Hand-over after the visit to a bathroom outfitter

They fit out design hotels and private bathrooms. They need the visible half of a concealed basin mixer: a wall-mounted, single-handle faucet trim. The water's path is to be on show, so the spout is open on top. A decorative plate, sold separately, may be laid on its rim later. This is a premium product, about 8,000 a year.

**Fixed by the rough-in body in the wall**
- Spout port: female G1/2 (ISO 228-1). At the body's deepest setting it takes a shank reaching 35 mm behind the tiles.
- Valve pot: 98.5 mm to the right, at the same height. Outside thread M36 x 1.5, bore 29.4 mm, floor 23.6 mm behind the tiles, with hot and cold ports, a mixed return and a key slot. The valve is ours to supply.
- The body may sit up to 20 mm nearer the room. The tile hole round the pot is up to 55 mm across.

**Targets**
- Projection 270 mm at most; spray centre 190 to 250 mm from the wall; jets leaning 5 to 15 degrees outward.
- Nothing lower than 95 mm below the port's axis, because of tall basins.
- Flow 4 to 6 l/min at 3 bar.
- Supply 1 to 5 bar, 10 bar at most, water to 70 °C. It must hold this even with the outlet limed up.
- Lime can be cleaned from the outlet without tools.
- The handle swings 80 to 120 degrees from cold to hot, moves at least 25 mm at its end for flow, and stays where it is left. It stands a 45 N pull at its end.
- The spout bears 100 N downward at its tip.
- The installer can level the spout by 2 degrees each way.
- No splash water gets into the wall.
- No fixings on the faces seen from the front.
- Wetted materials suit drinking water.
- Mass 2 kg at most.

**Design reasoning**

**What the wall and the user ask**

Three load cases size the trim.
- A hand on the tip: 100 N × 0.243 m = 24 N m at the wall.
- Supply pressure of 10 bar (1 MPa) with water at 70 °C. It normally stops at the flow limiter, but with limed-up nozzles it reaches the spray face.
- A 45 N pull on the handle's end.

**1. A dry tray with its own waterway**

The spout could carry the water in a cast channel under a lid. A channel 20 mm wide and 155 mm long would lift its lid with 20 × 155 × 1 MPa = 3.1 kN, and the zinc or brass of the spout would be wetted. I put a separate waterway in a dry tray instead. The tray then needs no watertight joint, and the waterway is what the customer wants to show.

**2. The tray is a zinc die casting**

Milling it from brass means a 244 × 82 × 74 mm block, 12.6 kg for a trim limited to 2 kg. At 8,000 a year a casting tool is the better way.
- The arm is 15 mm thick with a 2 mm floor, 1.5 mm in its shallow bays. The leg is 19 mm thick and hollow, open to the wall.
- Just in front of the leg the tray's section modulus is about 360 mm³, ribs ignored: 100 N × 220 mm / 360 mm³ = 61 MPa. The zinc yields at about 230 MPa.
- Steps in the rim locate the later top plate.

**3. Holding the spout level without visible screws**

Screwing the spout straight on the port loses: levelling it could leave a gap of up to one thread pitch, 1.8 mm, at the tiles. Screws through the leg would show.

So a zinc wall plate takes three wall screws in slots that lie round the port, which gives 2.3 degrees each way. A forged brass yoke is screwed to two posts on the plate, and the hollow leg slips over it. The spout first hangs on a hook on the plate.

An M6 cone-point screw, reached from above through the tray, then lifts the spout against the yoke's feet. At 0.6 N m beyond the drag of its locking patch it thrusts with 0.6 / (0.2 × 0.006) = 500 N. Its seat lies 0.6 mm nearer the wall than the screw, so the cone also draws the spout inward. The tip load pulls there with 100 × 243 / 59 = 410 N; I estimate slip at about 675 N, to be tested.

**4. From the wall into the tray**

A brass connector screws into the port. Its flange clamps the wall plate and carries an O-ring, over which the yoke's cup slides. Pressure pushes the yoke off with π/4 × 39.4² × 1 MPa = 1,220 N. Because the flange holds the plate and the plate holds the yoke, this force returns to the connector and spares the wall plugs.

The water rises through a 4.5 mm port (15.9 mm²), a strainer and a bought 5 l/min limiter. A forged brass elbow turns it forward.

**5. A flat tube with a web**

The tube has about 35 mm² of bore. A round one would be 9.7 mm across and its sockets 14.5 mm, but the tray is 13 mm deep. The oval tube is 20 × 6 mm and its sockets 10.8 mm high.

Flat walls bend under pressure. Taken as a fixed strip at the 1.2 mm milled ends, a 17 mm span would see 17² / (2 × 1.2²) = 100 MPa, against about 55 MPa for hot PPSU. A 1.2 mm web cuts the span to 7.9 mm and the stress to 22 MPa. The ends seal with O-rings, kept in by snapped acetal clips.

At 10 bar a clip 2 mm thick would bow by about 0.8 mm. With 0.4 mm of play at the barbs, that would use up the whole 1.2 mm nose that shuts in the O-ring. The clips are therefore 4 mm thick. Their section is about five times as stiff, so they bow by about 0.2 mm and 0.6 mm of the nose stays in.

The housing's socket opens as well. With a gland 1.15 mm deep, squeeze would fall from 23 % to 11 %. The tray leaves no height for a thicker socket, so the gland is 1.1 mm deep, which adds 0.05 / 1.5 = 3 % and leaves about 14 %. The socket's thick collar also runs over the whole seat of the tube; I count nothing for that.

**6. A spray that can be rubbed clean**

A PPSU housing spreads the water over 42 silicone nozzles of 1 mm bore, 33 mm² in all, so 5 l/min leaves at 2.5 m/s. Rigid holes would need a tool to clear them; soft nozzles are rubbed with a finger. Their 3.4 mm heads button under 2.6 mm holes in the face, so rubbing doesn't push them in.

The weld plane is tilted by 10 degrees, which aims every jet outward. Three posts tie the face to the housing's roof. A notched stainless plate holds the housing down with two screws and a tongue.

**7. A valve that follows the wall's depth**

The 29.4 mm pot rules out a 35 mm cartridge. A bought 25 mm ceramic one fits, in a moulded adapter that leads hot, cold and mixed water. A brass sleeve screws on the pot and clamps the cartridge.

Screws through the escutcheon would show, so it slides on the 40 mm sleeve and is held by an O-ring squeezed 12.5 %. A foam ring of 57 mm bore seals round the 55 mm hole. The zinc lever reaches 81.5 mm below the axis and moves about 38 mm at its tip over the cartridge's 25 degrees.

**Making it at 8,000 a year**

- Spout, escutcheon, lever: zinc die casting, machined, polished, chromed. Needs draft, even walls and cored bosses.
- Wall plate: zinc die casting, drilled, tapped and passivated.
- Yoke, elbow: hot-forged brass CW617N with 1 mm of stock on machined faces; passages a cutter can reach.
- Connector, sleeve, hub cap: turned brass; sleeve and cap chromed.
- Tube: extruded PPSU, sawn, ends milled.
- Housing, spray face (PPSU), clips (acetal), adapter (PPS-GF40), ball cover (ABS, chromed): injection moulded.
- Hold-down plate: 304 sheet, stamped and dimpled.
- Twin seal, strainer rim, wall pads (EPDM), nozzle mat (silicone): the pads are cut from tube, the others moulded. Foam gaskets are die-cut.
- Bought: cartridge, limiter, mesh, O-rings, screws, washers, plugs.

**Putting it together**

1. Press the nozzle mat into the spray face; weld the face to the housing.
2. Press limiter and strainer into the elbow. Fit clips and O-rings on the tube, push it into both sockets and snap the clips.
3. Set the plugs. Saw the connector to length, screw it in through the wall plate, level the plate and screw it on.
4. Push the yoke over the flange and screw it to the posts.
5. Hang the spout on the hook and tighten its set screw.
6. Lay in the waterway, screw down the elbow, tilt in the hold-down plate and screw it down.
7. Fit adapter, cartridge and sleeve.
8. Push on the escutcheon, ball cover and hub cap, then the lever, and tighten its set screw.

**Check against the brief**

- Projection: met, 244 mm of the 270 allowed. Spray centre: met, 221 mm (190 to 250). Jets: met, 10 degrees (5 to 15).
- Lowest point: met, 82 mm below the axis with the lever swinging (at most 95).
- Handle: met, 100 degrees (80 to 120) and 38 mm (at least 25). Staying put relies on disc friction: to be tested.
- 45 N on the handle: about 23 MPa at the blade's root, where the zinc yields at about 230 MPa; the cartridge's stops are to be tested.
- Flow: to be tested; the limiter is rated at 5 l/min.
- 10 bar, hot and limed up: to be tested, and the weakest point. I estimate that the clips bow by 0.2 mm and keep 0.6 mm of their noses in the sockets, and that squeeze in the housing's socket falls to 14 %. The test must be passed before release, since a joint that lets go would throw 70 °C water out of the open tray.
- 100 N at the tip: to be tested. I estimate the highest stress, with 10 bar as well, at 120 MPa beside a wall-plate post.
- Cleaning without tools: nozzles met in principle, their hold to be tested. The strainer is reached only by lifting out the waterway.
- Port and pot threads: met. Body 20 mm further out: met for the connector, with 35 − 20 − 4 = 11 mm of thread left. Not shown for the escutcheon: its collar clears the end of the sleeve's nut by only 0.2 mm, tolerances not counted, and could be held off the tiles. The nut must be shortened by at least what the tolerances add up to. The shut lever then stands 69 mm from the wall instead of 49 mm.
- Levelling: met, 2.3 degrees each way for the 2 asked, from 1.4 mm of play in the slot 34.2 mm from the axis.
- Splash water: to be tested.
- Hidden fixings: met; the lever's screw is underneath.
- Drinking water: to be tested. CW617N contains lead, and some markets may refuse it; for those the connector, yoke and elbow must be of lead-free brass CW724R, which costs more and wears tools faster.
- Mass: met, 1.66 kg of the 2 kg allowed.
- Cost: not costed.

The escutcheon's ring and the hub cap's O-ring (10 %) are squeezed lightly so that both parts come off by hand once the lever is off; neither holds pressure.

design.py (build123d, millimetres) builds the pieces and their assembly, and ends with product, the parts list, where each made piece names the folder of its shop programs. Part 1 of 2:

FILE: design.py
"""Trim of a wall-mounted single-lever basin mixer: a tray spout with its waterway in view, an escutcheon and a lever.

The wall is x = 0. The rough-in body behind it and the spout's top plate are sold apart.
The rough-in body is drawn at its deepest. It may lie 20 further out: the escutcheon slides on the sleeve, and the connector is sawn to length.
"""
from math import atan2, cos, degrees, radians, sin, tan

from build123d import *


AXIS_Z = -35  # connector and valve axes, from the rim
VALVE_Y = 98.5
IN_WALL = 25  # how far the valve reaches into the wall
SIDES = (-1, 1)
SKIN_DRAFT = 0.5  # on the polished faces of the die castings
CORE_DRAFT = 1.5
FORGE_DRAFT = 3
STOCK = 1  # on the machined faces of the forgings
EDGE_R, ROOT_R, BREAK = 0.5, 0.6, 0.4
LEAD_IN, LEAD_IN_L = 0.4, 0.7  # 30 degree chamfers that O-rings slide over
SHELL = 2.5  # wall of the die castings
LEAD_D = 3  # cored leads of their tapped holes

# Spout: origin on the wall, in the middle of the rim
SPOUT_L, SPOUT_W, SPOUT_H = 244, 82, 74
ARM_T, LEG_T, CROOK_R = 15, 19, 3
RIM_STEPS = [(2.4, 1.5), (3, 5)]  # inset and depth of the steps that locate a top plate, which lies on the rim
LEDGE_INSET, LEDGE_Z = 4, -RIM_STEPS[1][1]
INNER = SPOUT_W / 2 - LEDGE_INSET
FLOOR_Z, BAY_Z, BAY_X = -13, -13.5, 149
HOLLOW_X, HOLLOW_TOP, SILL = 16.7, -4, 4.6  # the leg is open to the wall
BOSS_TOP, BOSS_Y = -3, 30
CUPS, CUP_BOSS_D, CUP_SEAT_D = [(39, -BOSS_Y), (124, BOSS_Y)], 11.5, 8
POSTS, POST_D = [(151, side * BOSS_Y) for side in SIDES], 9
RIB_T, SHORT_RIB_X, LONG_RIB_X, SPINE_X, SPINE_Y = 2.6, 37, 91.5, 23, 4
RIBS = [  # x, y, heading, length, level stretch, height, height at the end
    (SPINE_X, SPINE_Y, 0, 61, 34, 10, 1),
    (SHORT_RIB_X, INNER + 1, -90, 13, 2, 8, 4.5),
    (LONG_RIB_X, INNER + 1, -90, 30, 3, 8, 1),
    (LONG_RIB_X, -INNER - 1, 90, 12.5, 11, 8, 7),
]
WALL_PADS = [(SHORT_RIB_X, 51), (LONG_RIB_X, 104), (CUPS[1][0], 135)]
FLOOR_PAD, FLOOR_PAD_D = (180, 26), 14
# At 0.6 N m over its patch's drag the M6 set screw's cone lifts the spout against the yoke's feet, and its offset seat draws it to the wall
LOCK_X, LOCK_Y, LOCK_D, LOCK_L, LOCK_TIP = 9.6, 13, 6, 12, 1.5  # ISO 4027
LOCK_SEAT_D, LOCK_OFFSET = 6.6, 0.6
BRIDGE_W, BRIDGE_Z = 12, -11
PILASTER_X, GUSSET = 14.2, 6
HOLD_X, HOLD_Y, HOLD_BOSS_D, HOLD_TAP = 195, 30.5, 10.5, 7.7
HOLDS = [(HOLD_X, side * HOLD_Y) for side in SIDES]
SPRAY_X, SPRAY_ANGLE = 221, 10
WINDOW_L, WINDOW_W = 28.8, 54.8
SLOT_X, SLOT_Z, SLOT_D, SLOT_H = 230, -4.8, 25, 1.2  # cut for the hold-down plate's tongue

# Waterway
TUBE_Y, TUBE_Z = -13.5, -7.5
TUBE_W, TUBE_H, TUBE_R, TUBE_WALL = 20, 6, 2.1, 1.5
ELBOW_MOUTH, HOUSING_MOUTH = 28, 182.5
TUBE_WEB, TUBE_END, TUBE_END_L = 1.2, -0.3, 10  # a web ties the flats; the ends are milled to size for the seals
SOCKET_GROW, SOCKET_L, SOCKET_COLLAR, SOCKET_STEP, SOCKET_DEPTH, SOCKET_PLAY = 2.4, 8.5, 6, 0.5, 6, 0.08
GLAND, GLAND_DEPTH, TUBE_CORD = 1.1, 3.2, 1.5  # O-ring 13 x 1.5
TUBE_IN = 5.5  # how far the tube enters each socket
TUBE_L = HOUSING_MOUTH - ELBOW_MOUTH + 2 * TUBE_IN
BARB_AT, BARB, BARB_H = 5.9, 1.1, 2.2
CLIP_T, CLIP_NOSE, CLIP_ARM_L, CLIP_ARM_T, CLIP_ARM_H, CLIP_PLAY = 4, 1.2, 8, 1, 5, 0.4  # thick, so that the O-ring's thrust doesn't bow the nose out
CLIP_SPAN = TUBE_W + 2 * (SOCKET_GROW + CLIP_PLAY) + CLIP_ARM_T
PORT_X, PORT_Z, PORT_D, PORT_L, PORT_W, PORT_ROOM = 10, -14, 4.5, 12.6, 6.6, 1.6  # where the elbow sits on the yoke
ELBOW_SCREW_X, ELBOW_SCREW_Y, ELBOW_EAR_Z = 11, 14.5, -3.3
GASKET_L, GASKET_W, GASKET_T, GASKET_SEAT = 16, 10, 2, 1.6
RUBBER_GRIP = 0.2  # oversize that keeps a seal in its recess
MESH_RIM, MESH_T, MESH_HOLE, MESH_PITCH = 0.9, 0.3, 0.5, 0.7  # woven wire, drawn as a flat grid
LIMITER_D, LIMITER_H, LIMITER_GRIP = 7, 3, 0.08  # a bought insert, pressed in; its regulating ring is left out
PASSAGE_W, PASSAGE_H, PASSAGE_Z, RISER_D, RISER_TOP = 9, 3.2, 0.6, 5, 2.5

# Spray former: origin on the tube's axis level, over the spray centre
BOX_X, BOX_L, BOX_W, BOX_WALL = -1, 37.6, 66, 1.8
DECK_Z = -1.9
DUCT_W, DUCT_H, DUCT_END = 21, 8, 6
CROWN_H, CROWN_STEP, CROWN_STEP_X = 0.6, 3, -15
SKIRT_L, SKIRT_W, SKIRT_Z = 28, 54, -8.6
FACE_T, LIP_W, WELD_RIDGE = 2.4, 1.2, 0.4
TIES, TIE_D = {-15: 3, 0: 1.2, 15: -2}, 3.6  # y and top of the posts that tie the face to the roof
MAT_T, NOZZLE_D, NOZZLE_ROOT, NOZZLE_OUT = 0.8, 1, 2.6, 1  # soft nozzles, which are rubbed free of lime
NOZZLE_BEAD = 3.4  # their heads button through the face, so that rubbing doesn't push them in
NOZZLE_PITCH, NOZZLES = (4.2, 5), (5, 9)

# Hold-down plate: origin under it, midway between its screws
HOLD_Z, HOLD_T = -4.7, 1
HOLD_SEAT = round(HOLD_Z + HOLD_T - HOLD_T / cos(radians(45)), 2)  # top of the bosses, whose countersinks carry the plate's dimples
HOLD_L, HOLD_W, HOLD_EAR_D = 44.5, 68, 12.4
NOTCH_X, NOTCH_NEAR, NOTCH_FAR, NOTCH_TIP = 38, -27.5, 24.5, 3
TONGUE_W, TONGUE_X = 7, 46.7

PLATE_W, PLATE_TOP, PLATE_BOTTOM, PLATE_T = 72, 28.1, -33.6, 4
PLATE_RECESS, PLATE_WEB, PLATE_HOLE, PILOT_D = 45.6, 3.2, 22.4, 22  # the connector centres the plate and holds it against the water's thrust
HOOK_Y, HOOK_W, HOOK_H, HOOK_BACK, HOOK_FRONT = 3, 6, 1.1, 3.4, 4.7  # the spout hangs here by its back rim until it is locked
ELBOW_ROOM = 1.4  # the plate is sunk behind the elbow, clear of its forged skin and trimmed flash
FOAM_W, FOAM_T, REBATE_W, REBATE = 3, 2, 2.6, 1.3  # the gasket that keeps splashes out of the wall
WALL_SCREWS, WALL_SCREW_L = [(27, 21), (22, -24), (-11, -26.5)], 38
PLUG_D, PLUG_L = 6, 30
STUD_Y, STUD_D, STUD_H, EAR_REACH, EAR_W = 30, 9, 7.5, 36.5, 18
G_HALF, G_PITCH, G_ANGLE, SHANK_L = 20.955, 1.814, 55, 35  # G1/2 to ISO 228-1, fitted with thread sealant
RELIEF_D, RELIEF_L, THREAD_CHAMFER = 18, 4, 1.3
FLANGE_D, FLANGE_FACE, FLANGE_GROOVE_D, FLANGE_GROOVE_AT, GROOVE_W = 39.25, 7.8, 36.2, 5.65, 2.5  # O-ring 36 x 2
KEY_AF, KEY_PILOT, KEY_L, CONNECTOR_BORE = 10.1, 10, 14, 12  # for a 10 mm hexagon key
CUP_D, CUP_BORE, CUP_BACK, CUP_FLOOR = 44.6, 39.4, 3.4, 8
YOKE_BACK, YOKE_PARTING, YOKE_FACE, YOKE_FRONT, YOKE_TOP = 4.5, 10, 11.7, 16.2, PORT_Z - AXIS_Z
CHANNEL_W, CHANNEL_FLOOR = 8, 13.8
SPOT_D, YOKE_TAP = 10, 11
FOOT_Y, FOOT_W = 32, 6.5  # the feet stand next to the leg's side walls
TENON_X, TENON_L, TENON_LEAD, TENON_PLAY, HEEL_PLAY = 8.5, 1.5, 0.5, 0.5, 0.1  # their tenons keep the leg's heel on the wall
FOOT_Z = round(SILL - SPOUT_H - AXIS_Z + TENON_X * tan(radians(CORE_DRAFT)), 1)

# Valve: origins on its axis, z away from the wall, y upward
ROSE_W, ROSE_T, ROSE_HOLE = 77, 19, 40.4
COLLAR_D, COLLAR_BACK, GRIP_AT, GRIP_GROOVE_D = 47.5, 5, 7.7, 43.5  # O-ring 40 x 2, fitted wet and without grease
RING_BORE, RING_T, RING_SEAT = 57, 3, 2.1  # the foam ring seals on the tiles, round a hole of up to 55
PAD_PITCH, PAD_D, PAD_BORE, PAD_L, PAD_PROUD = 60, 5, 2, 6.2, 0.2  # the pads stand proud, to be pressed on the tiles
SLEEVE_D, SLEEVE_FRONT, SLEEVE_BORE = 40, 22, 36
SLEEVE_BACK, NUT_D, NUT_AF, NUT_L = -IN_WALL, 44, 41, 10  # a 41 mm box spanner passes over the sleeve
POT_THREAD, POT_PITCH, POT_RELIEF_D, POT_RELIEF_L = 36, 1.5, 36.3, 4  # M36 x 1.5 of the rough-in body's pot
WEB_T, WEB_HOLE, CENTRING_D, CENTRING_L, CENTRING_LEAD = 3, 22, 25.3, 3, 1.2
HUB_D, HUB_HOLE, HUB_LIP, HUB_ROOM = 35.8, 22.8, 1.2, 28
HUB_GROOVE_D, HUB_GROOVE_W = 33.3, 2  # O-ring 33 x 1.5, greased and lightly squeezed, so that the cap pulls out by hand
BALL_R, BALL_WALL, BALL_RIM, NECK_D = 13.5, 2.3, 5, 14
LEVER_BACK, LEVER_FRONT, LEVER_W, LEVER_TOP, LEVER_REACH = 31, 49, 17, 7, 81.5
BLADE_T, HEAD_BOTTOM = 7, -15
LEVER_SOCKET, LEVER_SCREW_AT, LEVER_SCREW_L = 8.2, 25, 5
ADAPTER_D, ADAPTER_L, ADAPTER_DECK, ADAPTER_WALL = 29.2, 12, 2.5, 3.4  # for a pot of 29.4
ADAPTER_GROOVE_D, ADAPTER_GROOVE_AT = 26.2, 4  # O-ring 26 x 2
CRADLE_D, CRADLE_L = 25.2, 12  # holds the cartridge until the sleeve is on
INLET_D, TWIN_D, TWIN_BORE, TWIN_T, TWIN_SEAT, STRAP_W = 11.6, 9, 6.2, 2, 1.6, 2  # the twin seal lies in counterbores

# Ceramic cartridge 25 mm with a long post
CART_X, CART_D, CART_SHOULDER, CART_COLLAR, CART_TOP, CART_H = -10, 25, 21, 20, 28, 52
CART_PIVOT, CART_POST, CART_PORT, CART_PORT_R = 23, 8, 4.5, 6.25
CART_PINS, CART_PIN = [(-8, 4.6), (8, 4.6)], 3
CART_SEAL_SEAT, CART_SEAL_PROUD = 2, 0.4  # the seals stand proud, to be pressed on the adapter
LIFT, SWING = 25, 100

RIM_Z = LEVER_REACH - AXIS_Z  # the lever's tip is the lowest point
PIVOT_X, SHOULDER_X = CART_X + CART_PIVOT, CART_X + CART_SHOULDER
HUB_L = SLEEVE_FRONT - SHOULDER_X - WEB_T
INLETS = [(side * CART_PORT_R * cos(radians(30)), -CART_PORT_R * sin(radians(30))) for side in SIDES]  # hot, cold
SHUT = Rot(LIFT / 2, 0, 0)  # the post leans down when the valve is shut
NECK_END = Plane(SHUT.inverse() * Pos(0, 0, LEVER_BACK - PIVOT_X - 0.05))  # where the ball cover meets the lever

CSK_D, M4_CLEAR, M4_CORE, TAP_ROOM = 9, 4.5, 3.3, 1.1  # holes for ISO 10642 M4
UP, DOWN = (Align.CENTER, Align.CENTER, Align.MIN), (Align.CENTER, Align.CENTER, Align.MAX)


def oval_arcs(grow=0):
    """The tube's section, grown all round: start, middle and end of its four arcs, anticlockwise."""
    a, b = TUBE_W / 2 - TUBE_R, TUBE_H / 2
    crown = (a * a + b * b - TUBE_R**2) / (2 * (b - TUBE_R))
    r = TUBE_R + grow
    x, y = a + r * a / (crown - TUBE_R), r * (crown - b) / (crown - TUBE_R)
    return [((x, y), (0, b + grow), (-x, y)), ((-x, y), (-a - r, 0), (-x, -y)), ((-x, -y), (0, -b - grow), (x, -y)), ((x, -y), (a + r, 0), (x, y))]


def oval(grow=0):
    return Face(Wire([Edge.make_three_point_arc(*arc) for arc in oval_arcs(grow)]))


def upstand(plan, height):
    """A drafted boss or rib on z = 0, blended into the floor that it stands on."""
    with BuildPart() as part:
        extrude(plan, amount=height, taper=CORE_DRAFT)
        Box(SPOUT_L, SPOUT_L, 1, align=DOWN)
        fillet(part.faces().filter_by(Plane.XY).sort_by(Axis.Z)[1].inner_wires()[0].edges(), ROOT_R)
        split(bisect_by=Plane.XY)
    return part.part


def rib(length, flat, high, low):
    """A rib along x that stays high for a stretch and then falls."""
    with BuildPart() as part:
        with BuildSketch(mode=Mode.PRIVATE) as plan:
            RectangleRounded(length, RIB_T, 1, align=(Align.MIN, Align.CENTER))
        add(upstand(plan.sketch, high))
        with BuildSketch(Plane.XZ):
            Polygon((flat, high), (length, low), (length, high), align=None)
        extrude(amount=RIB_T, both=True, mode=Mode.SUBTRACT)
    return part.part


def leg_hollow():
    with BuildPart() as hollow:
        with BuildSketch(Plane.YZ):
            with Locations((0, HOLLOW_TOP)):
                RectangleRounded(SPOUT_W - 2 * SHELL - 1, SPOUT_H - SILL + HOLLOW_TOP, 1.5, align=(Align.CENTER, Align.MAX))
        extrude(amount=HOLLOW_X, taper=CORE_DRAFT)
    return hollow.part


def bridge_cores():
    """The set screw's lead, and a core that keeps the bridge's root from being porous."""
    with BuildPart() as cores:
        with BuildSketch(Plane.XY.offset(BOSS_TOP)):
            with Locations((LOCK_X, LOCK_Y)):
                Circle(LOCK_D / 2 - 0.8)
        extrude(amount=BRIDGE_Z + 1.5 - BOSS_TOP, taper=CORE_DRAFT)
        with BuildSketch(Plane.XY.offset(BOSS_TOP)):
            with Locations((HOLLOW_X + 1.3, LOCK_Y)):
                SlotOverall(5.4, 3.6)
        extrude(amount=FLOOR_Z - BOSS_TOP, taper=CORE_DRAFT)
    return cores.part


def make_spout_casting():
    lean, boss_h, ledge_h = tan(radians(SKIN_DRAFT)), BOSS_TOP - FLOOR_Z, LEDGE_Z - FLOOR_Z
    left, right = LOCK_Y - BRIDGE_W / 2, LOCK_Y + BRIDGE_W / 2
    with BuildPart() as spout:
        with BuildSketch(Plane.XZ) as side:
            Polygon((0, 0), (0, -SPOUT_H), (LEG_T - lean * (SPOUT_H - ARM_T), -SPOUT_H), (LEG_T, -ARM_T), (SPOUT_L - lean * ARM_T, -ARM_T), (SPOUT_L, 0), align=None)
            fillet(side.vertices().sort_by_distance((LEG_T, -ARM_T))[0], CROOK_R)
        extrude(amount=SPOUT_W / 2, both=True)
        with BuildSketch():
            Rectangle(3 * SPOUT_L, SPOUT_W)
        extrude(amount=-SPOUT_H - 1, taper=SKIN_DRAFT, mode=Mode.INTERSECT)
        crook = spout.faces().filter_by(GeomType.CYLINDER).edges().filter_by(GeomType.LINE)
        fillet([e for e in spout.edges() if e.center().X > 1 and e.center().Z < -1 and e not in crook], EDGE_R)
        for inset, depth in RIM_STEPS:
            with BuildSketch():
                with Locations((SPOUT_L / 2, 0)):
                    RectangleRounded(SPOUT_L - 2 * inset, SPOUT_W - 2 * inset, 6 - inset)
            extrude(amount=-depth, taper=CORE_DRAFT, mode=Mode.SUBTRACT)
        with BuildSketch(Plane.XY.offset(LEDGE_Z)) as tray:
            with Locations((SPOUT_L - LEDGE_INSET, 0)):
                Rectangle(SPOUT_L - LEDGE_INSET - PORT_X, 2 * INNER, align=(Align.MAX, Align.CENTER))
            for start, end in WALL_PADS:
                with Locations(((start + end) / 2, INNER)):
                    Rectangle(end - start, 2.4, mode=Mode.SUBTRACT)
            fillet(tray.vertices().group_by(Axis.X)[-1], 2)
        extrude(amount=-ledge_h, taper=CORE_DRAFT, mode=Mode.SUBTRACT)
        fillet([e for e in spout.edges().filter_by_position(Axis.Z, FLOOR_Z, FLOOR_Z) if e.center().X > PORT_X + 1], ROOT_R)
        with Locations((0, 0, FLOOR_Z)):
            for x, y, angle, *size in RIBS:
                with Locations(Location((x, y), angle)):
                    add(rib(*size))
            for spots, d, top in (CUPS, CUP_BOSS_D, BOSS_TOP), (POSTS, POST_D, BOSS_TOP), (HOLDS, HOLD_BOSS_D, HOLD_SEAT):
                with Locations(spots):
                    add(upstand(Face(Wire.make_circle(d / 2)), top - FLOOR_Z))
        with BuildSketch(Plane.XY.offset(FLOOR_Z)):  # the spine's root bends round the elbow, and widens to carry the bridge
            Polygon((HOLLOW_X - 0.5, left), (SPINE_X + 1, SPINE_Y - 1), (SPINE_X + 8, SPINE_Y + 1), (HOLLOW_X + 2, right), (HOLLOW_X - 0.5, right), align=None)
        extrude(amount=boss_h, taper=CORE_DRAFT)
        with BuildSketch(Plane.XY.offset(FLOOR_Z)):  # webs tie the bosses to the walls
            with Locations([(x, INNER - 1.5 if y > 0 else 1.5 - INNER) for x, y in CUPS + HOLDS]):
                Rectangle(7, 5)
        extrude(amount=ledge_h, taper=CORE_DRAFT)
        with BuildSketch(Plane.XY.offset(FLOOR_Z)):  # shallow bays for the elbow and the spray former
            with Locations((ELBOW_MOUTH - 4, TUBE_Y)):
                RectangleRounded(18, TUBE_W + 4, 2)
            with Locations((BAY_X, 0)):
                RectangleRounded(SPOUT_L - LEDGE_INSET - 1 - BAY_X, 2 * INNER - 3, 4, align=(Align.MIN, Align.CENTER))
            for spots, d in ([FLOOR_PAD], FLOOR_PAD_D), (POSTS, POST_D + 2), (HOLDS, HOLD_BOSS_D + 1.4):
                with Locations(spots):
                    Circle(d / 2, mode=Mode.SUBTRACT)
        extrude(amount=BAY_Z - FLOOR_Z, mode=Mode.SUBTRACT)
        with BuildSketch(Plane.XY.offset(BOSS_TOP)):
            with Locations(CUPS):
                Circle(CUP_SEAT_D / 2)
        extrude(amount=-2.5, taper=CORE_DRAFT, mode=Mode.SUBTRACT)
        with BuildSketch(Plane.XY.offset(BOSS_TOP)):
            with Locations(CUPS):
                Circle(CUP_SEAT_D / 2 - 0.8)
        extrude(amount=-boss_h, taper=CORE_DRAFT, mode=Mode.SUBTRACT)
        with BuildSketch(Plane.XY.offset(HOLD_SEAT)):
            with Locations(HOLDS):
                Circle(LEAD_D / 2)
        extrude(amount=-HOLD_TAP, taper=CORE_DRAFT, mode=Mode.SUBTRACT)
        with BuildSketch(Plane.XY.offset(BAY_Z)):
            with Locations((SPRAY_X, 0)):
                RectangleRounded(WINDOW_L, WINDOW_W, 4.4)
        extrude(amount=-ARM_T, mode=Mode.SUBTRACT)

        add(leg_hollow(), mode=Mode.SUBTRACT)
        with BuildSketch(Plane.YZ.offset(HOLLOW_X)):  # the bridge for the set screw
            with Locations((LOCK_Y, BOSS_TOP)):
                Rectangle(BRIDGE_W, BOSS_TOP - BRIDGE_Z, align=(Align.CENTER, Align.MAX))
        extrude(amount=YOKE_BACK - HOLLOW_X, taper=CORE_DRAFT)
        with BuildSketch(Plane.YZ.offset(HOLLOW_X)):  # a pilaster carries the screw's thrust
            Polygon((left, BOSS_TOP), (left, 2 - SPOUT_H), (right + GUSSET, 2 - SPOUT_H), (right + GUSSET, FLOOR_Z + 2), (right, BOSS_TOP), align=None)
        extrude(amount=PILASTER_X - HOLLOW_X, taper=CORE_DRAFT)
        with BuildSketch(Plane.YZ.offset(HOLLOW_X)):  # its edge is a rib beside the yoke's head
            Polygon((right - 3, BOSS_TOP), (right - 3, BRIDGE_Z), (right + 0.6, BRIDGE_Z), (right + 0.6, 2 - SPOUT_H), (right + GUSSET, 2 - SPOUT_H),
                    (right + GUSSET, -24), (right + 2 * GUSSET, -20), (right + 2 * GUSSET, FLOOR_Z), (right, BOSS_TOP), align=None)
        extrude(amount=YOKE_FACE + 0.5 - HOLLOW_X, dir=(1, 0, 0), taper=CORE_DRAFT)
        add(bridge_cores(), mode=Mode.SUBTRACT)
        with BuildSketch(Plane.XY.offset(AXIS_Z + FOOT_Z + 0.5)):  # slots take the yoke's tenons
            with Locations([(TENON_X - HEEL_PLAY, side * FOOT_Y) for side in SIDES]):
                RectangleRounded(YOKE_FACE - TENON_X + HEEL_PLAY + TENON_PLAY, FOOT_W + 2 * TENON_PLAY, ROOT_R, align=(Align.MIN, Align.CENTER))
        extrude(amount=-SILL - 1, taper=-CORE_DRAFT, mode=Mode.SUBTRACT)
    return spout.part


def make_spout():
    with BuildPart() as spout:
        add(make_spout_casting())
        with Locations(Plane.XY.offset(HOLD_SEAT)), Locations(HOLDS):
            CounterSinkHole(2, CSK_D / 2, HOLD_TAP, 90)
            Hole(M4_CORE / 2, HOLD_TAP + TAP_ROOM)
        with Locations((LOCK_X, LOCK_Y, 0)):
            Cylinder(LOCK_D / 2, ARM_T, align=DOWN, mode=Mode.SUBTRACT)
        with Locations((SLOT_X, 0, SLOT_Z)):
            Cylinder(SLOT_D / 2, SLOT_H, align=UP, mode=Mode.SUBTRACT)
    return spout.part

def barbs():
    """The two ramps of a socket that a clip snaps over; the mouth is at the origin and faces +x."""
    side = TUBE_W / 2 + SOCKET_GROW
    with BuildPart() as part:
        with BuildSketch():
            Polygon((-BARB_AT, side - 1), (-2, side - 1), (-2, side - 0.2), (0.8 - BARB_AT, side + BARB), (-BARB_AT, side + BARB), align=None)
            mirror(about=Plane.XZ)
        extrude(amount=BARB_H / 2, both=True)
    return part.part

def socket_room():
    """The gland of the O-ring and the seat of the tube; the mouth is at the origin and faces +x."""
    with BuildPart() as room:
        for grow, depth in (GLAND, GLAND_DEPTH), (SOCKET_PLAY, SOCKET_DEPTH):
            with BuildSketch(Plane.YZ):
                add(oval(TUBE_END + grow))
            extrude(amount=-depth)
        loft([Plane.YZ * oval(TUBE_END + GLAND + LEAD_IN), Plane.YZ.offset(-LEAD_IN_L) * oval(TUBE_END + GLAND)])
    return room.part


def make_elbow_forging():
    """Origin on the tube's axis, over the port."""
    mouth, half = ELBOW_MOUTH - PORT_X, TUBE_H / 2 + SOCKET_GROW + 0.1
    with BuildPart() as elbow:
        with BuildSketch(Plane.YZ):
            add(oval(SOCKET_GROW))
        extrude(amount=2 * mouth, both=True)
        with BuildSketch(Plane.XZ):
            Polygon((-6.3, 0), (-5.5, -half), (mouth + STOCK, -half), (mouth + STOCK + 0.3, 0), (mouth + STOCK, half), (-3, half), (-5.8, 3.5), align=None)
        extrude(amount=TUBE_W, both=True, mode=Mode.INTERSECT)
        with BuildSketch(mode=Mode.PRIVATE) as ears:
            with Locations((ELBOW_SCREW_X - PORT_X, 0)):
                SlotCenterToCenter(2 * ELBOW_SCREW_Y, 11, rotation=90)
        with BuildSketch(mode=Mode.PRIVATE) as seat:
            RectangleRounded(13.2, 22, 4)
        extrude(ears.sketch, amount=ELBOW_EAR_Z - TUBE_Z, taper=FORGE_DRAFT)
        extrude(seat.sketch, amount=2, taper=20)
        for sketch in ears, seat:
            extrude(sketch.sketch, amount=PORT_Z - TUBE_Z - STOCK, taper=FORGE_DRAFT)
        with Locations((mouth, 0, 0)):
            add(barbs())
    return elbow.part


def make_elbow():
    mouth, seat = ELBOW_MOUTH - PORT_X, PORT_Z - TUBE_Z
    with BuildPart() as elbow:
        add(make_elbow_forging())
        split(bisect_by=Plane.YZ.offset(mouth), keep=Keep.BOTTOM)
        split(bisect_by=Plane.XY.offset(seat))
        with Locations((mouth, 0, 0)):
            add(socket_room(), mode=Mode.SUBTRACT)
        with BuildSketch(Plane.YZ):
            with Locations((0, PASSAGE_Z)):
                SlotOverall(PASSAGE_W, PASSAGE_H)
        extrude(amount=mouth, mode=Mode.SUBTRACT)
        with BuildSketch(Plane.XY.offset(seat)):
            SlotOverall(GASKET_L, GASKET_W, rotation=90)
        extrude(amount=GASKET_SEAT, mode=Mode.SUBTRACT)
        with Locations((0, 0, seat)):
            Cylinder(LIMITER_D / 2, GASKET_SEAT + LIMITER_H, align=UP, mode=Mode.SUBTRACT)
            Cylinder(RISER_D / 2, RISER_TOP - seat, align=UP, mode=Mode.SUBTRACT)
        with Locations((0, 0, seat + GASKET_SEAT)):
            Cone(LIMITER_D / 2 + LEAD_IN, LIMITER_D / 2, LEAD_IN_L, align=UP, mode=Mode.SUBTRACT)
        with Locations([(ELBOW_SCREW_X - PORT_X, side * ELBOW_SCREW_Y, ELBOW_EAR_Z - TUBE_Z) for side in SIDES]):
            CounterSinkHole(M4_CLEAR / 2, CSK_D / 2, counter_sink_angle=90)
    return elbow.part


def mesh_blank():
    with BuildPart() as blank:
        with BuildSketch():
            SlotOverall(PORT_L + 2 * MESH_RIM, PORT_W + 2 * MESH_RIM, rotation=90)
        extrude(amount=MESH_T / 2, both=True)
    return blank.part


def make_strainer_mesh():
    grid = GridLocations(MESH_PITCH, MESH_PITCH, int(PORT_W / MESH_PITCH), int(PORT_L / MESH_PITCH))
    window = Edge.make_line((0, (PORT_W - PORT_L) / 2), (0, (PORT_L - PORT_W) / 2))
    with BuildPart() as mesh:
        add(mesh_blank())
        with Locations([spot for spot in grid if window.distance_to(spot.position) < (PORT_W - MESH_PITCH) / 2]):
            Box(MESH_HOLE, MESH_HOLE, 1, mode=Mode.SUBTRACT)
    return mesh.part


def make_strainer_gasket():
    """A rim that is moulded over the mesh; origin in its middle."""
    with BuildPart() as gasket:
        with BuildSketch():
            SlotOverall(GASKET_L + RUBBER_GRIP, GASKET_W + RUBBER_GRIP, rotation=90)
            SlotOverall(PORT_L, PORT_W, rotation=90, mode=Mode.SUBTRACT)
        extrude(amount=GASKET_T / 2, both=True)
        add(mesh_blank(), mode=Mode.SUBTRACT)
    return gasket.part


def tube_bores():
    with BuildSketch() as bores:
        add(oval(-TUBE_WALL))
        Rectangle(TUBE_WEB, TUBE_H, mode=Mode.SUBTRACT)
        fillet(bores.vertices().filter_by_position(Axis.X, -TUBE_WEB, TUBE_WEB), ROOT_R)
    return bores.sketch


def make_tube():
    """Origin in its middle."""
    end = TUBE_L / 2
    with BuildPart() as tube:
        for grow, length in (0, end - TUBE_END_L), (TUBE_END, end - LEAD_IN_L):
            extrude(Plane.YZ * oval(grow), amount=length, dir=(1, 0, 0))
        loft([Plane.YZ.offset(end - LEAD_IN_L) * oval(TUBE_END), Plane.YZ.offset(end) * oval(TUBE_END - LEAD_IN)])
        mirror(about=Plane.YZ)
        extrude(Plane.YZ * tube_bores(), amount=end, both=True, mode=Mode.SUBTRACT)
    return tube.part


def clip_eyes():
    with BuildPart() as eyes:
        with BuildSketch(Plane.YZ.offset(CLIP_T)):
            with GridLocations(CLIP_SPAN, 0, 2, 1):
                Rectangle(CLIP_ARM_T + 0.4, BARB_H + 0.4)
        extrude(amount=-CLIP_T - BARB_AT - CLIP_PLAY, taper=SKIN_DRAFT)
    return eyes.part


def make_tube_clip():
    """Origin at the mouth of the socket, which lies on the -x side."""
    with BuildPart() as clip:
        with BuildSketch(Plane.YZ):
            add(oval(SOCKET_GROW))
            Rectangle(CLIP_SPAN + CLIP_ARM_T, CLIP_ARM_H)
        extrude(amount=CLIP_T)
        with BuildSketch(Plane.YZ):  # the nose that shuts in the O-ring
            add(oval(TUBE_END + GLAND - 0.1))
        extrude(amount=-CLIP_NOSE)
        with BuildSketch(Plane.YZ):
            add(oval(TUBE_END + 0.15))
        extrude(amount=CLIP_T, both=True, mode=Mode.SUBTRACT)
        with BuildSketch(Plane.YZ):
            with GridLocations(CLIP_SPAN, 0, 2, 1):
                Rectangle(CLIP_ARM_T, CLIP_ARM_H)
        extrude(amount=-CLIP_ARM_L, taper=SKIN_DRAFT)
        add(clip_eyes(), mode=Mode.SUBTRACT)
    return clip.part


def fan(inset):
    """The channel that spreads the water from the duct across the spray former."""
    sections = []
    for y, start, top in (TUBE_Y + DUCT_W / 2 - 4, -16, DUCT_H / 2 - 0.3), (20 - 3 * inset, -2, DECK_Z + 0.4 + inset / 2):
        start, end, top, foot = max(start, inset - SKIRT_L / 2 + 0.2) + inset * (y > 0), DUCT_END - inset - 0.2, top - inset, DECK_Z - 0.5 - inset
        sections.append(Face(Wire.make_polygon([(start, y, foot), (end, y, foot), (end - 1, y, top), (start + 1, y, top)])))
    return Solid.make_loft([s.outer_wire() for s in sections])


def make_spray_housing():
    mouth, top, foot, under = HOUSING_MOUTH - SPRAY_X, HOLD_Z - TUBE_Z, BAY_Z - TUBE_Z, DECK_Z - BOX_WALL
    with BuildPart() as housing:
        with BuildSketch(mode=Mode.PRIVATE) as outline:
            with Locations((BOX_X, 0)):
                RectangleRounded(BOX_L, BOX_W, 6)
        extrude(outline.sketch, amount=top, taper=1)
        extrude(outline.sketch, amount=foot, taper=1)
        for start, end in (top, DECK_Z), (foot, under):
            with BuildSketch(Plane.XY.offset(start)):
                with Locations((BOX_X, 0)):
                    RectangleRounded(BOX_L - 2 * BOX_WALL, BOX_W - 2 * BOX_WALL, 6 - BOX_WALL)
            extrude(amount=end - start, taper=1, mode=Mode.SUBTRACT)
        with BuildSketch(Plane.XY.offset(under)):
            RectangleRounded(SKIRT_L, SKIRT_W, 4)
        extrude(amount=SKIRT_Z, taper=1)
        for grow, length in (SOCKET_GROW, SOCKET_COLLAR), (SOCKET_GROW - SOCKET_STEP, SOCKET_L):
            with BuildSketch(Plane.YZ.offset(mouth)):
                with Locations((TUBE_Y, 0)):
                    add(oval(grow))
            extrude(amount=length)
        with BuildSketch(Plane.XY):
            with Locations((mouth + SOCKET_L - 2, TUBE_Y)):
                RectangleRounded(DUCT_END - mouth - SOCKET_L + 2, DUCT_W, 3, align=(Align.MIN, Align.CENTER))
        duct = extrude(amount=DUCT_H / 2, both=True, taper=5, mode=Mode.PRIVATE)
        add(duct.fillet(2, duct.edges().group_by(Axis.Z)[-1]))
        with BuildSketch(Plane.XY.offset(DUCT_H / 2 - CROWN_H)):  # a flat crown on the duct, which steps in on its near side
            near, far, root, nose = TUBE_Y - DUCT_W / 2 + 2.2, TUBE_Y + DUCT_W / 2 - 2.2, mouth + SOCKET_L - 1.5, DUCT_END - 2.7
            Polygon((root, near), (CROWN_STEP_X, near), (CROWN_STEP_X + 2, near + CROWN_STEP), (nose, near + CROWN_STEP), (nose, far), (root, far), align=None)
        extrude(amount=2 * CROWN_H, taper=30)
        add(fan(0))
        with BuildSketch(Plane.XY.offset(under + SKIRT_Z)):
            RectangleRounded(SKIRT_L - 2 * BOX_WALL, SKIRT_W - 2 * BOX_WALL, 4 - BOX_WALL)
        extrude(amount=-SKIRT_Z, taper=1, mode=Mode.SUBTRACT)
        with BuildSketch(Plane.XY.offset(under)):
            with Locations((BOX_WALL + 0.5 - SKIRT_L / 2, TUBE_Y)):
                RectangleRounded(DUCT_END + SKIRT_L / 2 - 2 * BOX_WALL - 0.5, DUCT_W - 2 * BOX_WALL, 2, align=(Align.MIN, Align.CENTER))
        extrude(amount=DUCT_H / 2 - BOX_WALL - under, taper=5, mode=Mode.SUBTRACT)
        add(fan(BOX_WALL), mode=Mode.SUBTRACT)
        add(housing_bore(), mode=Mode.SUBTRACT)
        for y, roof in TIES.items():
            with Locations((0, y, roof)):
                Cone(TIE_D / 2, TIE_D / 2 + 0.15, roof - SKIRT_Z + 1, align=DOWN)
        with Locations(Location((mouth, TUBE_Y, 0), 180)):
            add(barbs())
        split(bisect_by=Plane(Location((0, 0, SKIRT_Z), (0, -SPRAY_ANGLE, 0))))
    return housing.part


def housing_bore():
    mouth = HOUSING_MOUTH - SPRAY_X
    with BuildPart() as bore:
        with Locations(Location((mouth, TUBE_Y, 0), 180)):
            add(socket_room())
        with BuildSketch(Plane.YZ.offset(mouth + SOCKET_DEPTH)) as passage:
            with Locations((TUBE_Y, 0)):
                SlotOverall(TUBE_W - 3.5, TUBE_H - 2)
                Rectangle(TUBE_WEB, TUBE_H, mode=Mode.SUBTRACT)  # the tube's web runs on, and keeps the socket shut on its O-ring
            fillet(passage.vertices().filter_by_position(Axis.X, TUBE_Y - TUBE_WEB, TUBE_Y + TUBE_WEB), ROOT_R)
        extrude(amount=-mouth - SOCKET_DEPTH - SKIRT_L / 2 + 2 * BOX_WALL, taper=0.7)
    return bore.part


def nozzle_spots():
    return [spot for spot in GridLocations(*NOZZLE_PITCH, *NOZZLES) if round(spot.position.X) or round(spot.position.Y) not in TIES]


def lip_outline(inset):
    return RectangleRounded(SKIRT_L - 2 * (BOX_WALL + inset) - 0.4, SKIRT_W - 2 * (BOX_WALL + inset) - 0.5, 2.2 - inset, mode=Mode.PRIVATE)


def make_spray_face():
    with BuildPart() as face:
        with BuildSketch():
            RectangleRounded(SKIRT_L, SKIRT_W - 0.2, 4)
        extrude(amount=-FACE_T, taper=1)
        with BuildSketch():  # the lip that locates it for the weld
            add(lip_outline(0))
            add(lip_outline(LIP_W), mode=Mode.SUBTRACT)
        extrude(amount=1)
        with BuildSketch():  # energy directors: the ridge and the pips melt into the housing's skirt and posts
            add(lip_outline(-1 - WELD_RIDGE))
            add(lip_outline(-1 + WELD_RIDGE), mode=Mode.SUBTRACT)
        extrude(amount=WELD_RIDGE, taper=40)
        with Locations([(0, y) for y in TIES]):
            Cone(2 * WELD_RIDGE, WELD_RIDGE / 2, WELD_RIDGE, align=UP)
        with Locations(nozzle_spots()):
            Hole(NOZZLE_ROOT / 2)
    return face.part


def make_nozzle_mat():
    with BuildPart() as mat:
        with BuildSketch():
            add(lip_outline(LIP_W + 0.1))
            with Locations([(0, y) for y in TIES]):
                Circle(TIE_D / 2 + 0.3, mode=Mode.SUBTRACT)
        extrude(amount=MAT_T)
        with Locations(nozzle_spots()):
            Cylinder((NOZZLE_ROOT + RUBBER_GRIP) / 2, FACE_T, align=DOWN)
            with Locations((0, 0, -FACE_T)):
                Cone(NOZZLE_ROOT / 2 - 0.2, NOZZLE_BEAD / 2, NOZZLE_OUT, align=DOWN)
            with Locations((0, 0, MAT_T)):
                Cone(NOZZLE_D / 2, NOZZLE_D / 2 + 0.2, MAT_T + FACE_T + NOZZLE_OUT, align=DOWN, mode=Mode.SUBTRACT)
    return mat.part


def hold_down_outline():
    half = HOLD_W / 2
    with BuildSketch() as outline:
        Polygon((0, -half), (HOLD_L, -half), (HOLD_L, -TONGUE_W / 2), (TONGUE_X, -TONGUE_W / 2), (TONGUE_X, TONGUE_W / 2), (HOLD_L, TONGUE_W / 2), (HOLD_L, half), (0, half),
                (0, NOTCH_FAR + 1.5), (NOTCH_X, NOTCH_TIP), (NOTCH_X, NOTCH_NEAR), (0, NOTCH_NEAR), align=None)
        fillet([v for v in outline.vertices() if v.X > 0 and abs(v.Y) > TONGUE_W], 4)
        with Locations([(0, side * HOLD_Y) for side in SIDES]):
            Circle(HOLD_EAR_D / 2)
        fillet([v for v in outline.vertices() if abs(v.Y) < TONGUE_W or 0 < v.X < HOLD_EAR_D / 2], 0.8)
    return outline.sketch


def dimples(under=0):
    """The cones that the screws' heads lie in, or the surface so far under them."""
    depth, grow = (CSK_D - M4_CLEAR) / 2, under * tan(radians(22.5))
    with BuildPart() as cones:
        with Locations([(0, side * HOLD_Y, HOLD_T - under) for side in SIDES]):
            Cone(M4_CLEAR / 2 + grow, CSK_D / 2 + grow, depth, align=DOWN)
    return cones.part


def make_hold_down_plate():
    with BuildPart() as plate:
        extrude(hold_down_outline(), amount=HOLD_T, dir=(0, 0, 1))
        add(dimples(HOLD_T))
        add(dimples(), mode=Mode.SUBTRACT)
        with Locations([(0, side * HOLD_Y) for side in SIDES]):
            Hole(M4_CLEAR / 2)
    return plate.part


def plate_outline(inset=0):
    with BuildSketch() as outline:
        with Locations((0, PLATE_TOP - inset)):
            RectangleRounded(PLATE_W - 2 * inset, PLATE_TOP - PLATE_BOTTOM - 2 * inset, 5 - inset, align=(Align.CENTER, Align.MAX))
    return outline.sketch


def make_wall_plate_casting():
    with BuildPart() as plate:
        for inset, end in (0, PLATE_T), (REBATE_W, 0):
            extrude(Pos(0, 0, REBATE) * plate_outline(inset), amount=end - REBATE, taper=CORE_DRAFT)
        with BuildSketch(Plane.YZ.offset(HOOK_Y)):
            with Locations((PLATE_TOP, 0)):
                Polygon((-4, REBATE), (0, REBATE), (0, HOOK_BACK), (HOOK_H, HOOK_BACK), (HOOK_H, HOOK_FRONT), (-2.5, HOOK_FRONT), (-4, PLATE_T), align=None)
        extrude(amount=HOOK_W / 2, both=True)
        with BuildSketch(Plane.XY.offset(PLATE_T)):
            Circle(PLATE_RECESS / 2)
        extrude(amount=PLATE_WEB - PLATE_T, taper=3, mode=Mode.SUBTRACT)
        with BuildSketch(Plane.XY.offset(PLATE_T)):
            Circle(PLATE_HOLE / 2 + 0.1)
            with Locations([Location((y, z), degrees(atan2(z, y))) for y, z in WALL_SCREWS]):  # slots lie round the connector, to level it
                SlotOverall(8, 5.8, rotation=90)
        extrude(amount=-PLATE_T, taper=3, mode=Mode.SUBTRACT)
        with BuildSketch(Plane.XY.offset(PLATE_T)):  # room for the elbow, above the seat of the connector's flange
            with Locations((TUBE_Y, YOKE_TOP - 1)):
                Rectangle(-2 * TUBE_Y, PLATE_TOP, align=(Align.CENTER, Align.MIN))
        extrude(amount=-ELBOW_ROOM, taper=3, mode=Mode.SUBTRACT)
        with BuildSketch(Plane.XY.offset(PLATE_T)):
            with GridLocations(2 * STUD_Y, 0, 2, 1):
                Circle(STUD_D / 2)
        extrude(amount=STUD_H - PLATE_T, taper=CORE_DRAFT)
        with BuildSketch(Plane.XY.offset(STUD_H)):
            with GridLocations(2 * STUD_Y, 0, 2, 1):
                Circle(LEAD_D / 2)
        extrude(amount=-STUD_H, taper=CORE_DRAFT, mode=Mode.SUBTRACT)
    return plate.part


def make_wall_plate():
    with BuildPart() as plate:
        add(make_wall_plate_casting())
        with GridLocations(2 * STUD_Y, 0, 2, 1):
            Hole(2)
    return plate.part


def make_wall_gasket():
    with BuildPart() as gasket:
        with BuildSketch():
            add(plate_outline(REBATE_W - FOAM_W))
            add(plate_outline(REBATE_W), mode=Mode.SUBTRACT)
        extrude(amount=FOAM_T)
    return gasket.part


def make_connector():
    flange, shank, bore, groove = FLANGE_D / 2, G_HALF / 2, CONNECTOR_BORE / 2, FLANGE_GROOVE_AT - GROOVE_W / 2
    with BuildPart() as connector:
        with BuildSketch(Plane.XZ):
            Polygon((KEY_PILOT / 2, FLANGE_FACE), (KEY_PILOT / 2, FLANGE_FACE - KEY_L + 0.4), (bore, FLANGE_FACE - KEY_L), (bore, -SHANK_L),
                    (shank - THREAD_CHAMFER, -SHANK_L), (shank, THREAD_CHAMFER - SHANK_L), (shank, -RELIEF_L), (RELIEF_D / 2, -RELIEF_L), (RELIEF_D / 2, 0), (PILOT_D / 2, 0),
                    (PILOT_D / 2, PLATE_WEB), (flange, PLATE_WEB), (flange, groove), (FLANGE_GROOVE_D / 2, groove), (FLANGE_GROOVE_D / 2, groove + GROOVE_W), (flange, groove + GROOVE_W),
                    (flange, FLANGE_FACE - BREAK), (flange - BREAK, FLANGE_FACE), align=None)
        revolve(axis=Axis.Z)
        with BuildSketch(Plane.XY.offset(FLANGE_FACE)):
            RegularPolygon(KEY_AF / 2, 6, major_radius=False)
        extrude(amount=-KEY_L, mode=Mode.SUBTRACT)
    return connector.part


def make_yoke_forging():
    parting, top = Plane.XY.offset(YOKE_PARTING), YOKE_TOP + STOCK + 0.4
    left, step, right, tip = TUBE_Y - ELBOW_SCREW_Y - 5.5, LOCK_Y - BRIDGE_W / 2 - 0.7, LOCK_Y + 6, FOOT_Z - TENON_L
    with BuildPart() as yoke:
        with BuildSketch(parting, mode=Mode.PRIVATE) as cup:
            Circle(CUP_D / 2)
        with BuildSketch(parting, mode=Mode.PRIVATE) as ears:
            Polygon((-EAR_REACH, 0), (EAR_REACH, 0), (EAR_REACH, EAR_W / 2), (EAR_REACH / 2, EAR_W - 1), (-EAR_REACH / 2, EAR_W - 1), (-EAR_REACH, EAR_W / 2), align=None)
            mirror(about=Plane.XZ)
            fillet(ears.vertices(), 3)
        with BuildSketch(parting, mode=Mode.PRIVATE) as head:
            with Locations((left, top)):
                RectangleRounded(step - left, 16, 2, align=(Align.MIN, Align.MAX))
        with BuildSketch(parting, mode=Mode.PRIVATE) as lock:
            with Locations((0, top)):
                RectangleRounded(right, 16, 2, align=(Align.MIN, Align.MAX))
        with BuildSketch(parting, mode=Mode.PRIVATE) as channel:
            with Locations((TUBE_Y - 7, -7.5)):
                RectangleRounded(step + 7 - TUBE_Y, 26, 6, align=(Align.MIN, Align.MIN))
        with BuildSketch(parting, mode=Mode.PRIVATE) as legs:
            with Locations([(side * FOOT_Y, tip) for side in SIDES]):
                RectangleRounded(FOOT_W, -tip - SPOT_D / 2 - 1, 1.5, align=(Align.CENTER, Align.MIN))
        for sketch, back, front in ((cup, CUP_BACK - STOCK, YOKE_FACE), (ears, YOKE_BACK + STOCK, YOKE_FACE), (head, YOKE_BACK, YOKE_FRONT),
                                    (lock, YOKE_BACK, PILASTER_X - 0.4), (legs, YOKE_BACK, YOKE_FACE)):
            extrude(sketch.sketch, amount=back - YOKE_PARTING, taper=FORGE_DRAFT)
            extrude(sketch.sketch, amount=front - YOKE_PARTING, taper=FORGE_DRAFT)
        extrude(channel.sketch, amount=YOKE_FRONT - YOKE_PARTING, taper=FORGE_DRAFT)
        with BuildSketch(Plane.XY.offset(CUP_BACK - STOCK)):
            Circle(CUP_BORE / 2 - STOCK)
        extrude(amount=CUP_FLOOR - CUP_BACK, taper=2 * FORGE_DRAFT, mode=Mode.SUBTRACT)
        with BuildSketch(Plane.XY.offset(YOKE_BACK)):  # the feet that bear on the wall plate
            with Locations([(side * FOOT_Y, FOOT_Z + 4.5) for side in SIDES]):
                RectangleRounded(FOOT_W - 1, 8, 1.5)
        extrude(amount=PLATE_T - YOKE_BACK - STOCK, taper=FORGE_DRAFT)
    return yoke.part

def make_yoke():
    top = Plane((0, YOKE_TOP, PORT_X), x_dir=(1, 0, 0), z_dir=(0, 1, 0))
    with BuildPart() as yoke:
        add(make_yoke_forging())
        split(bisect_by=top, keep=Keep.BOTTOM)
        split(bisect_by=Plane.XY.offset(CUP_BACK))
        Cylinder(CUP_BORE / 2, CUP_FLOOR, align=UP, mode=Mode.SUBTRACT)
        with Locations((0, 0, CUP_BACK)):  # the lead-in for the O-ring
            Cone(CUP_BORE / 2 + LEAD_IN, CUP_BORE / 2, LEAD_IN_L, align=UP, mode=Mode.SUBTRACT)
        with BuildSketch():
            with Locations((TUBE_Y / 2, 0)):
                SlotCenterToCenter(-TUBE_Y, CHANNEL_W)
        extrude(amount=CHANNEL_FLOOR, mode=Mode.SUBTRACT)
        with GridLocations(2 * STUD_Y, 0, 2, 1):
            Cylinder(SPOT_D / 2, STUD_H, align=UP, mode=Mode.SUBTRACT)
            Hole(M4_CLEAR / 2)
        with Locations((0, FOOT_Z, 0)):
            Box(PLATE_W, 20, PLATE_T, align=UP, mode=Mode.SUBTRACT)
            Box(PLATE_W, 5, TENON_X, align=(Align.CENTER, Align.MAX, Align.MIN), mode=Mode.SUBTRACT)
        with Locations(Location((0, FOOT_Z - TENON_L, TENON_X), (-45, 0, 0))):  # the tenons' lead-in
            Box(PLATE_W, 2, TENON_LEAD / sin(radians(45)), mode=Mode.SUBTRACT)
        with BuildSketch(top):
            with Locations((TUBE_Y, 0)):
                SlotOverall(PORT_L, PORT_W)
        extrude(amount=-PORT_ROOM, mode=Mode.SUBTRACT)
        with Locations(top):
            with Locations((TUBE_Y, PORT_X - ELBOW_SCREW_X)):
                Hole(PORT_D / 2, YOKE_TOP)
            with Locations([(TUBE_Y + side * ELBOW_SCREW_Y, PORT_X - ELBOW_SCREW_X) for side in SIDES]):
                Hole(2, YOKE_TAP)
                Hole(M4_CORE / 2, YOKE_TAP + TAP_ROOM)
            with Locations((LOCK_Y, PORT_X - LOCK_X + LOCK_OFFSET)):
                Cone(0, LOCK_SEAT_D / 2, LOCK_SEAT_D / 2, align=DOWN, mode=Mode.SUBTRACT)
    return yoke.part


def make_escutcheon_casting():
    back = ROSE_T - SHELL
    with BuildPart() as rose:
        with BuildSketch():
            RectangleRounded(ROSE_W, ROSE_W, 0.9)
        extrude(amount=ROSE_T, taper=1.5 * SKIN_DRAFT)
        fillet(rose.edges().group_by(Axis.Z)[-1], EDGE_R)
        with BuildSketch():  # hollow at the back
            RectangleRounded(ROSE_W - 2 * SHELL + 1, ROSE_W - 2 * SHELL + 1, 2)
        extrude(amount=back, taper=CORE_DRAFT, mode=Mode.SUBTRACT)
        with BuildSketch(Plane.XY.offset(back)):
            Circle(COLLAR_D / 2)
        extrude(amount=COLLAR_BACK - back, taper=CORE_DRAFT)
        with BuildSketch(Plane.XY.offset(back)):  # the rib that carries the foam ring
            Circle(RING_BORE / 2 + FOAM_W)
            Circle(RING_BORE / 2, mode=Mode.SUBTRACT)
        extrude(amount=RING_SEAT - back, taper=1)
        with BuildSketch(Plane.XY.offset(back)):
            with GridLocations(PAD_PITCH, PAD_PITCH, 2, 2):
                Circle(PAD_D / 2 + 2)
        extrude(amount=1 - back, taper=CORE_DRAFT)
        fillet(rose.edges().filter_by_position(Axis.Z, back - 0.01, back + 0.01), ROOT_R)
        with BuildSketch(Plane.XY.offset(COLLAR_BACK)):
            Circle(ROSE_HOLE / 2 - 0.3)
        extrude(amount=ROSE_T, taper=1, mode=Mode.SUBTRACT)
        for d, depth in (PAD_D - 0.4, PAD_L - PAD_PROUD), (3.2, back - 3):
            with BuildSketch():
                with GridLocations(PAD_PITCH, PAD_PITCH, 2, 2):
                    Circle(d / 2)
            extrude(amount=depth, taper=CORE_DRAFT, mode=Mode.SUBTRACT)
    return rose.part


def make_escutcheon():
    with BuildPart() as rose:
        add(make_escutcheon_casting())
        Hole(ROSE_HOLE / 2)
        with Locations((0, 0, GRIP_AT)):
            Cylinder(GRIP_GROOVE_D / 2, GROOVE_W, mode=Mode.SUBTRACT)
    return rose.part


def ring(outside, inside, length):
    with BuildPart() as part:
        Cylinder(outside / 2, length, align=UP)
        Hole(inside / 2)
    return part.part


def make_wall_ring():
    return ring(RING_BORE + 2 * FOAM_W, RING_BORE, RING_T)


def make_wall_pad():
    return ring(PAD_D, PAD_BORE, PAD_L)


def make_sleeve():
    r, bore, thread, nut_end = SLEEVE_D / 2, SLEEVE_BORE / 2, POT_THREAD / 2, SLEEVE_BACK + NUT_L
    web, centring, relief = SHOULDER_X + WEB_T, SHOULDER_X - CENTRING_L, SHOULDER_X - CENTRING_L - POT_RELIEF_L
    with BuildPart() as sleeve:
        with BuildSketch(Plane.XZ):
            Polygon((thread, SLEEVE_BACK), (NUT_D / 2, SLEEVE_BACK), (NUT_D / 2, nut_end - NUT_D / 2 + r), (r, nut_end), (r, SLEEVE_FRONT - BREAK), (r - BREAK, SLEEVE_FRONT),
                    (bore + LEAD_IN, SLEEVE_FRONT), (bore, SLEEVE_FRONT - LEAD_IN_L), (bore, web), (WEB_HOLE / 2, web), (WEB_HOLE / 2, SHOULDER_X),
                    (CENTRING_D / 2, SHOULDER_X), (CENTRING_D / 2, centring + CENTRING_LEAD), (CENTRING_D / 2 + CENTRING_LEAD, centring),
                    (POT_RELIEF_D / 2, centring), (POT_RELIEF_D / 2, relief), (thread, relief), align=None)
        revolve(axis=Axis.Z)
        with BuildSketch(Plane.XY.offset(SLEEVE_BACK)):  # flats for the spanner
            RegularPolygon(NUT_AF / 2, 6, major_radius=False)
        extrude(amount=SLEEVE_FRONT - SLEEVE_BACK, mode=Mode.INTERSECT)
    return sleeve.part


def make_hub_cap():
    r, hole, room, groove = HUB_D / 2, HUB_HOLE / 2, HUB_ROOM / 2, (HUB_L - HUB_GROOVE_W) / 2
    with BuildPart() as hub:
        with BuildSketch(Plane.XZ):
            Polygon((room, 0), (r - BREAK, 0), (r, BREAK), (r, groove), (HUB_GROOVE_D / 2, groove), (HUB_GROOVE_D / 2, groove + HUB_GROOVE_W), (r, groove + HUB_GROOVE_W),
                    (r, HUB_L - BREAK), (r - BREAK, HUB_L), (hole + BREAK, HUB_L), (hole, HUB_L - BREAK), (hole, HUB_L - HUB_LIP), (room, HUB_L - HUB_LIP - room + hole), align=None)
        revolve(axis=Axis.Z)
    return hub.part


def make_ball_cover():
    """Origin at the cartridge's pivot, z along the post."""
    with BuildPart() as cover:
        Sphere(BALL_R)
        with BuildSketch():
            Circle(NECK_D / 2 + 0.3)
        extrude(amount=2 * BALL_R, taper=1)
        Sphere(BALL_R - BALL_WALL, mode=Mode.SUBTRACT)
        with BuildSketch(Plane.XY.offset(BALL_RIM)):
            Rectangle(CART_POST + 0.45, CART_POST + 0.45)
        extrude(amount=2 * BALL_R - BALL_RIM, taper=SKIN_DRAFT, mode=Mode.SUBTRACT)
        split(bisect_by=Plane.XY.offset(BALL_RIM))
        split(bisect_by=NECK_END, keep=Keep.BOTTOM)
    return cover.part


def lever_cores():
    """The socket for the post and the pockets that keep the walls even, all along the post."""
    depth = CART_H - CART_PIVOT
    with BuildPart() as cores:
        with Locations(SHUT):
            Box(LEVER_SOCKET, LEVER_SOCKET, depth, align=UP)
        for y, width, height, start, end in (0, 6.5, 6.5, depth, depth + 4), (7.9, 11, 3.8, 16, depth + 1):
            with BuildSketch(Plane(SHUT).offset(start)):
                with Locations((0, y)):
                    RectangleRounded(width, height, 1)
            extrude(amount=end - start, taper=CORE_DRAFT)
    return cores.part


def make_lever_casting():
    """Origin at the cartridge's pivot."""
    back, front = LEVER_BACK - PIVOT_X, LEVER_FRONT - PIVOT_X
    with BuildPart() as lever:
        with BuildSketch(Plane.YZ.offset(LEVER_W / 2)) as side:
            Polygon((LEVER_TOP, back), (LEVER_TOP, front), (-LEVER_REACH, front), (-LEVER_REACH, front - BLADE_T), (HEAD_BOTTOM, front - BLADE_T), (HEAD_BOTTOM, back), align=None)
            fillet(side.vertices().sort_by_distance((HEAD_BOTTOM, front - BLADE_T))[0], CROOK_R)
        extrude(amount=-LEVER_W, taper=SKIN_DRAFT)
        crook = lever.faces().filter_by(lambda face: face.geom_type != GeomType.PLANE).edges().filter_by(GeomType.LINE)
        fillet([e for e in lever.edges() if e not in crook], EDGE_R)
        add(lever_cores(), mode=Mode.SUBTRACT)
    return lever.part


def make_lever():
    with BuildPart() as lever:
        add(make_lever_casting())
        with Locations(SHUT * Location((0, 0, LEVER_SCREW_AT), (90, 0, 0))):
            Cylinder(2, -HEAD_BOTTOM, align=UP, mode=Mode.SUBTRACT)
    return lever.part
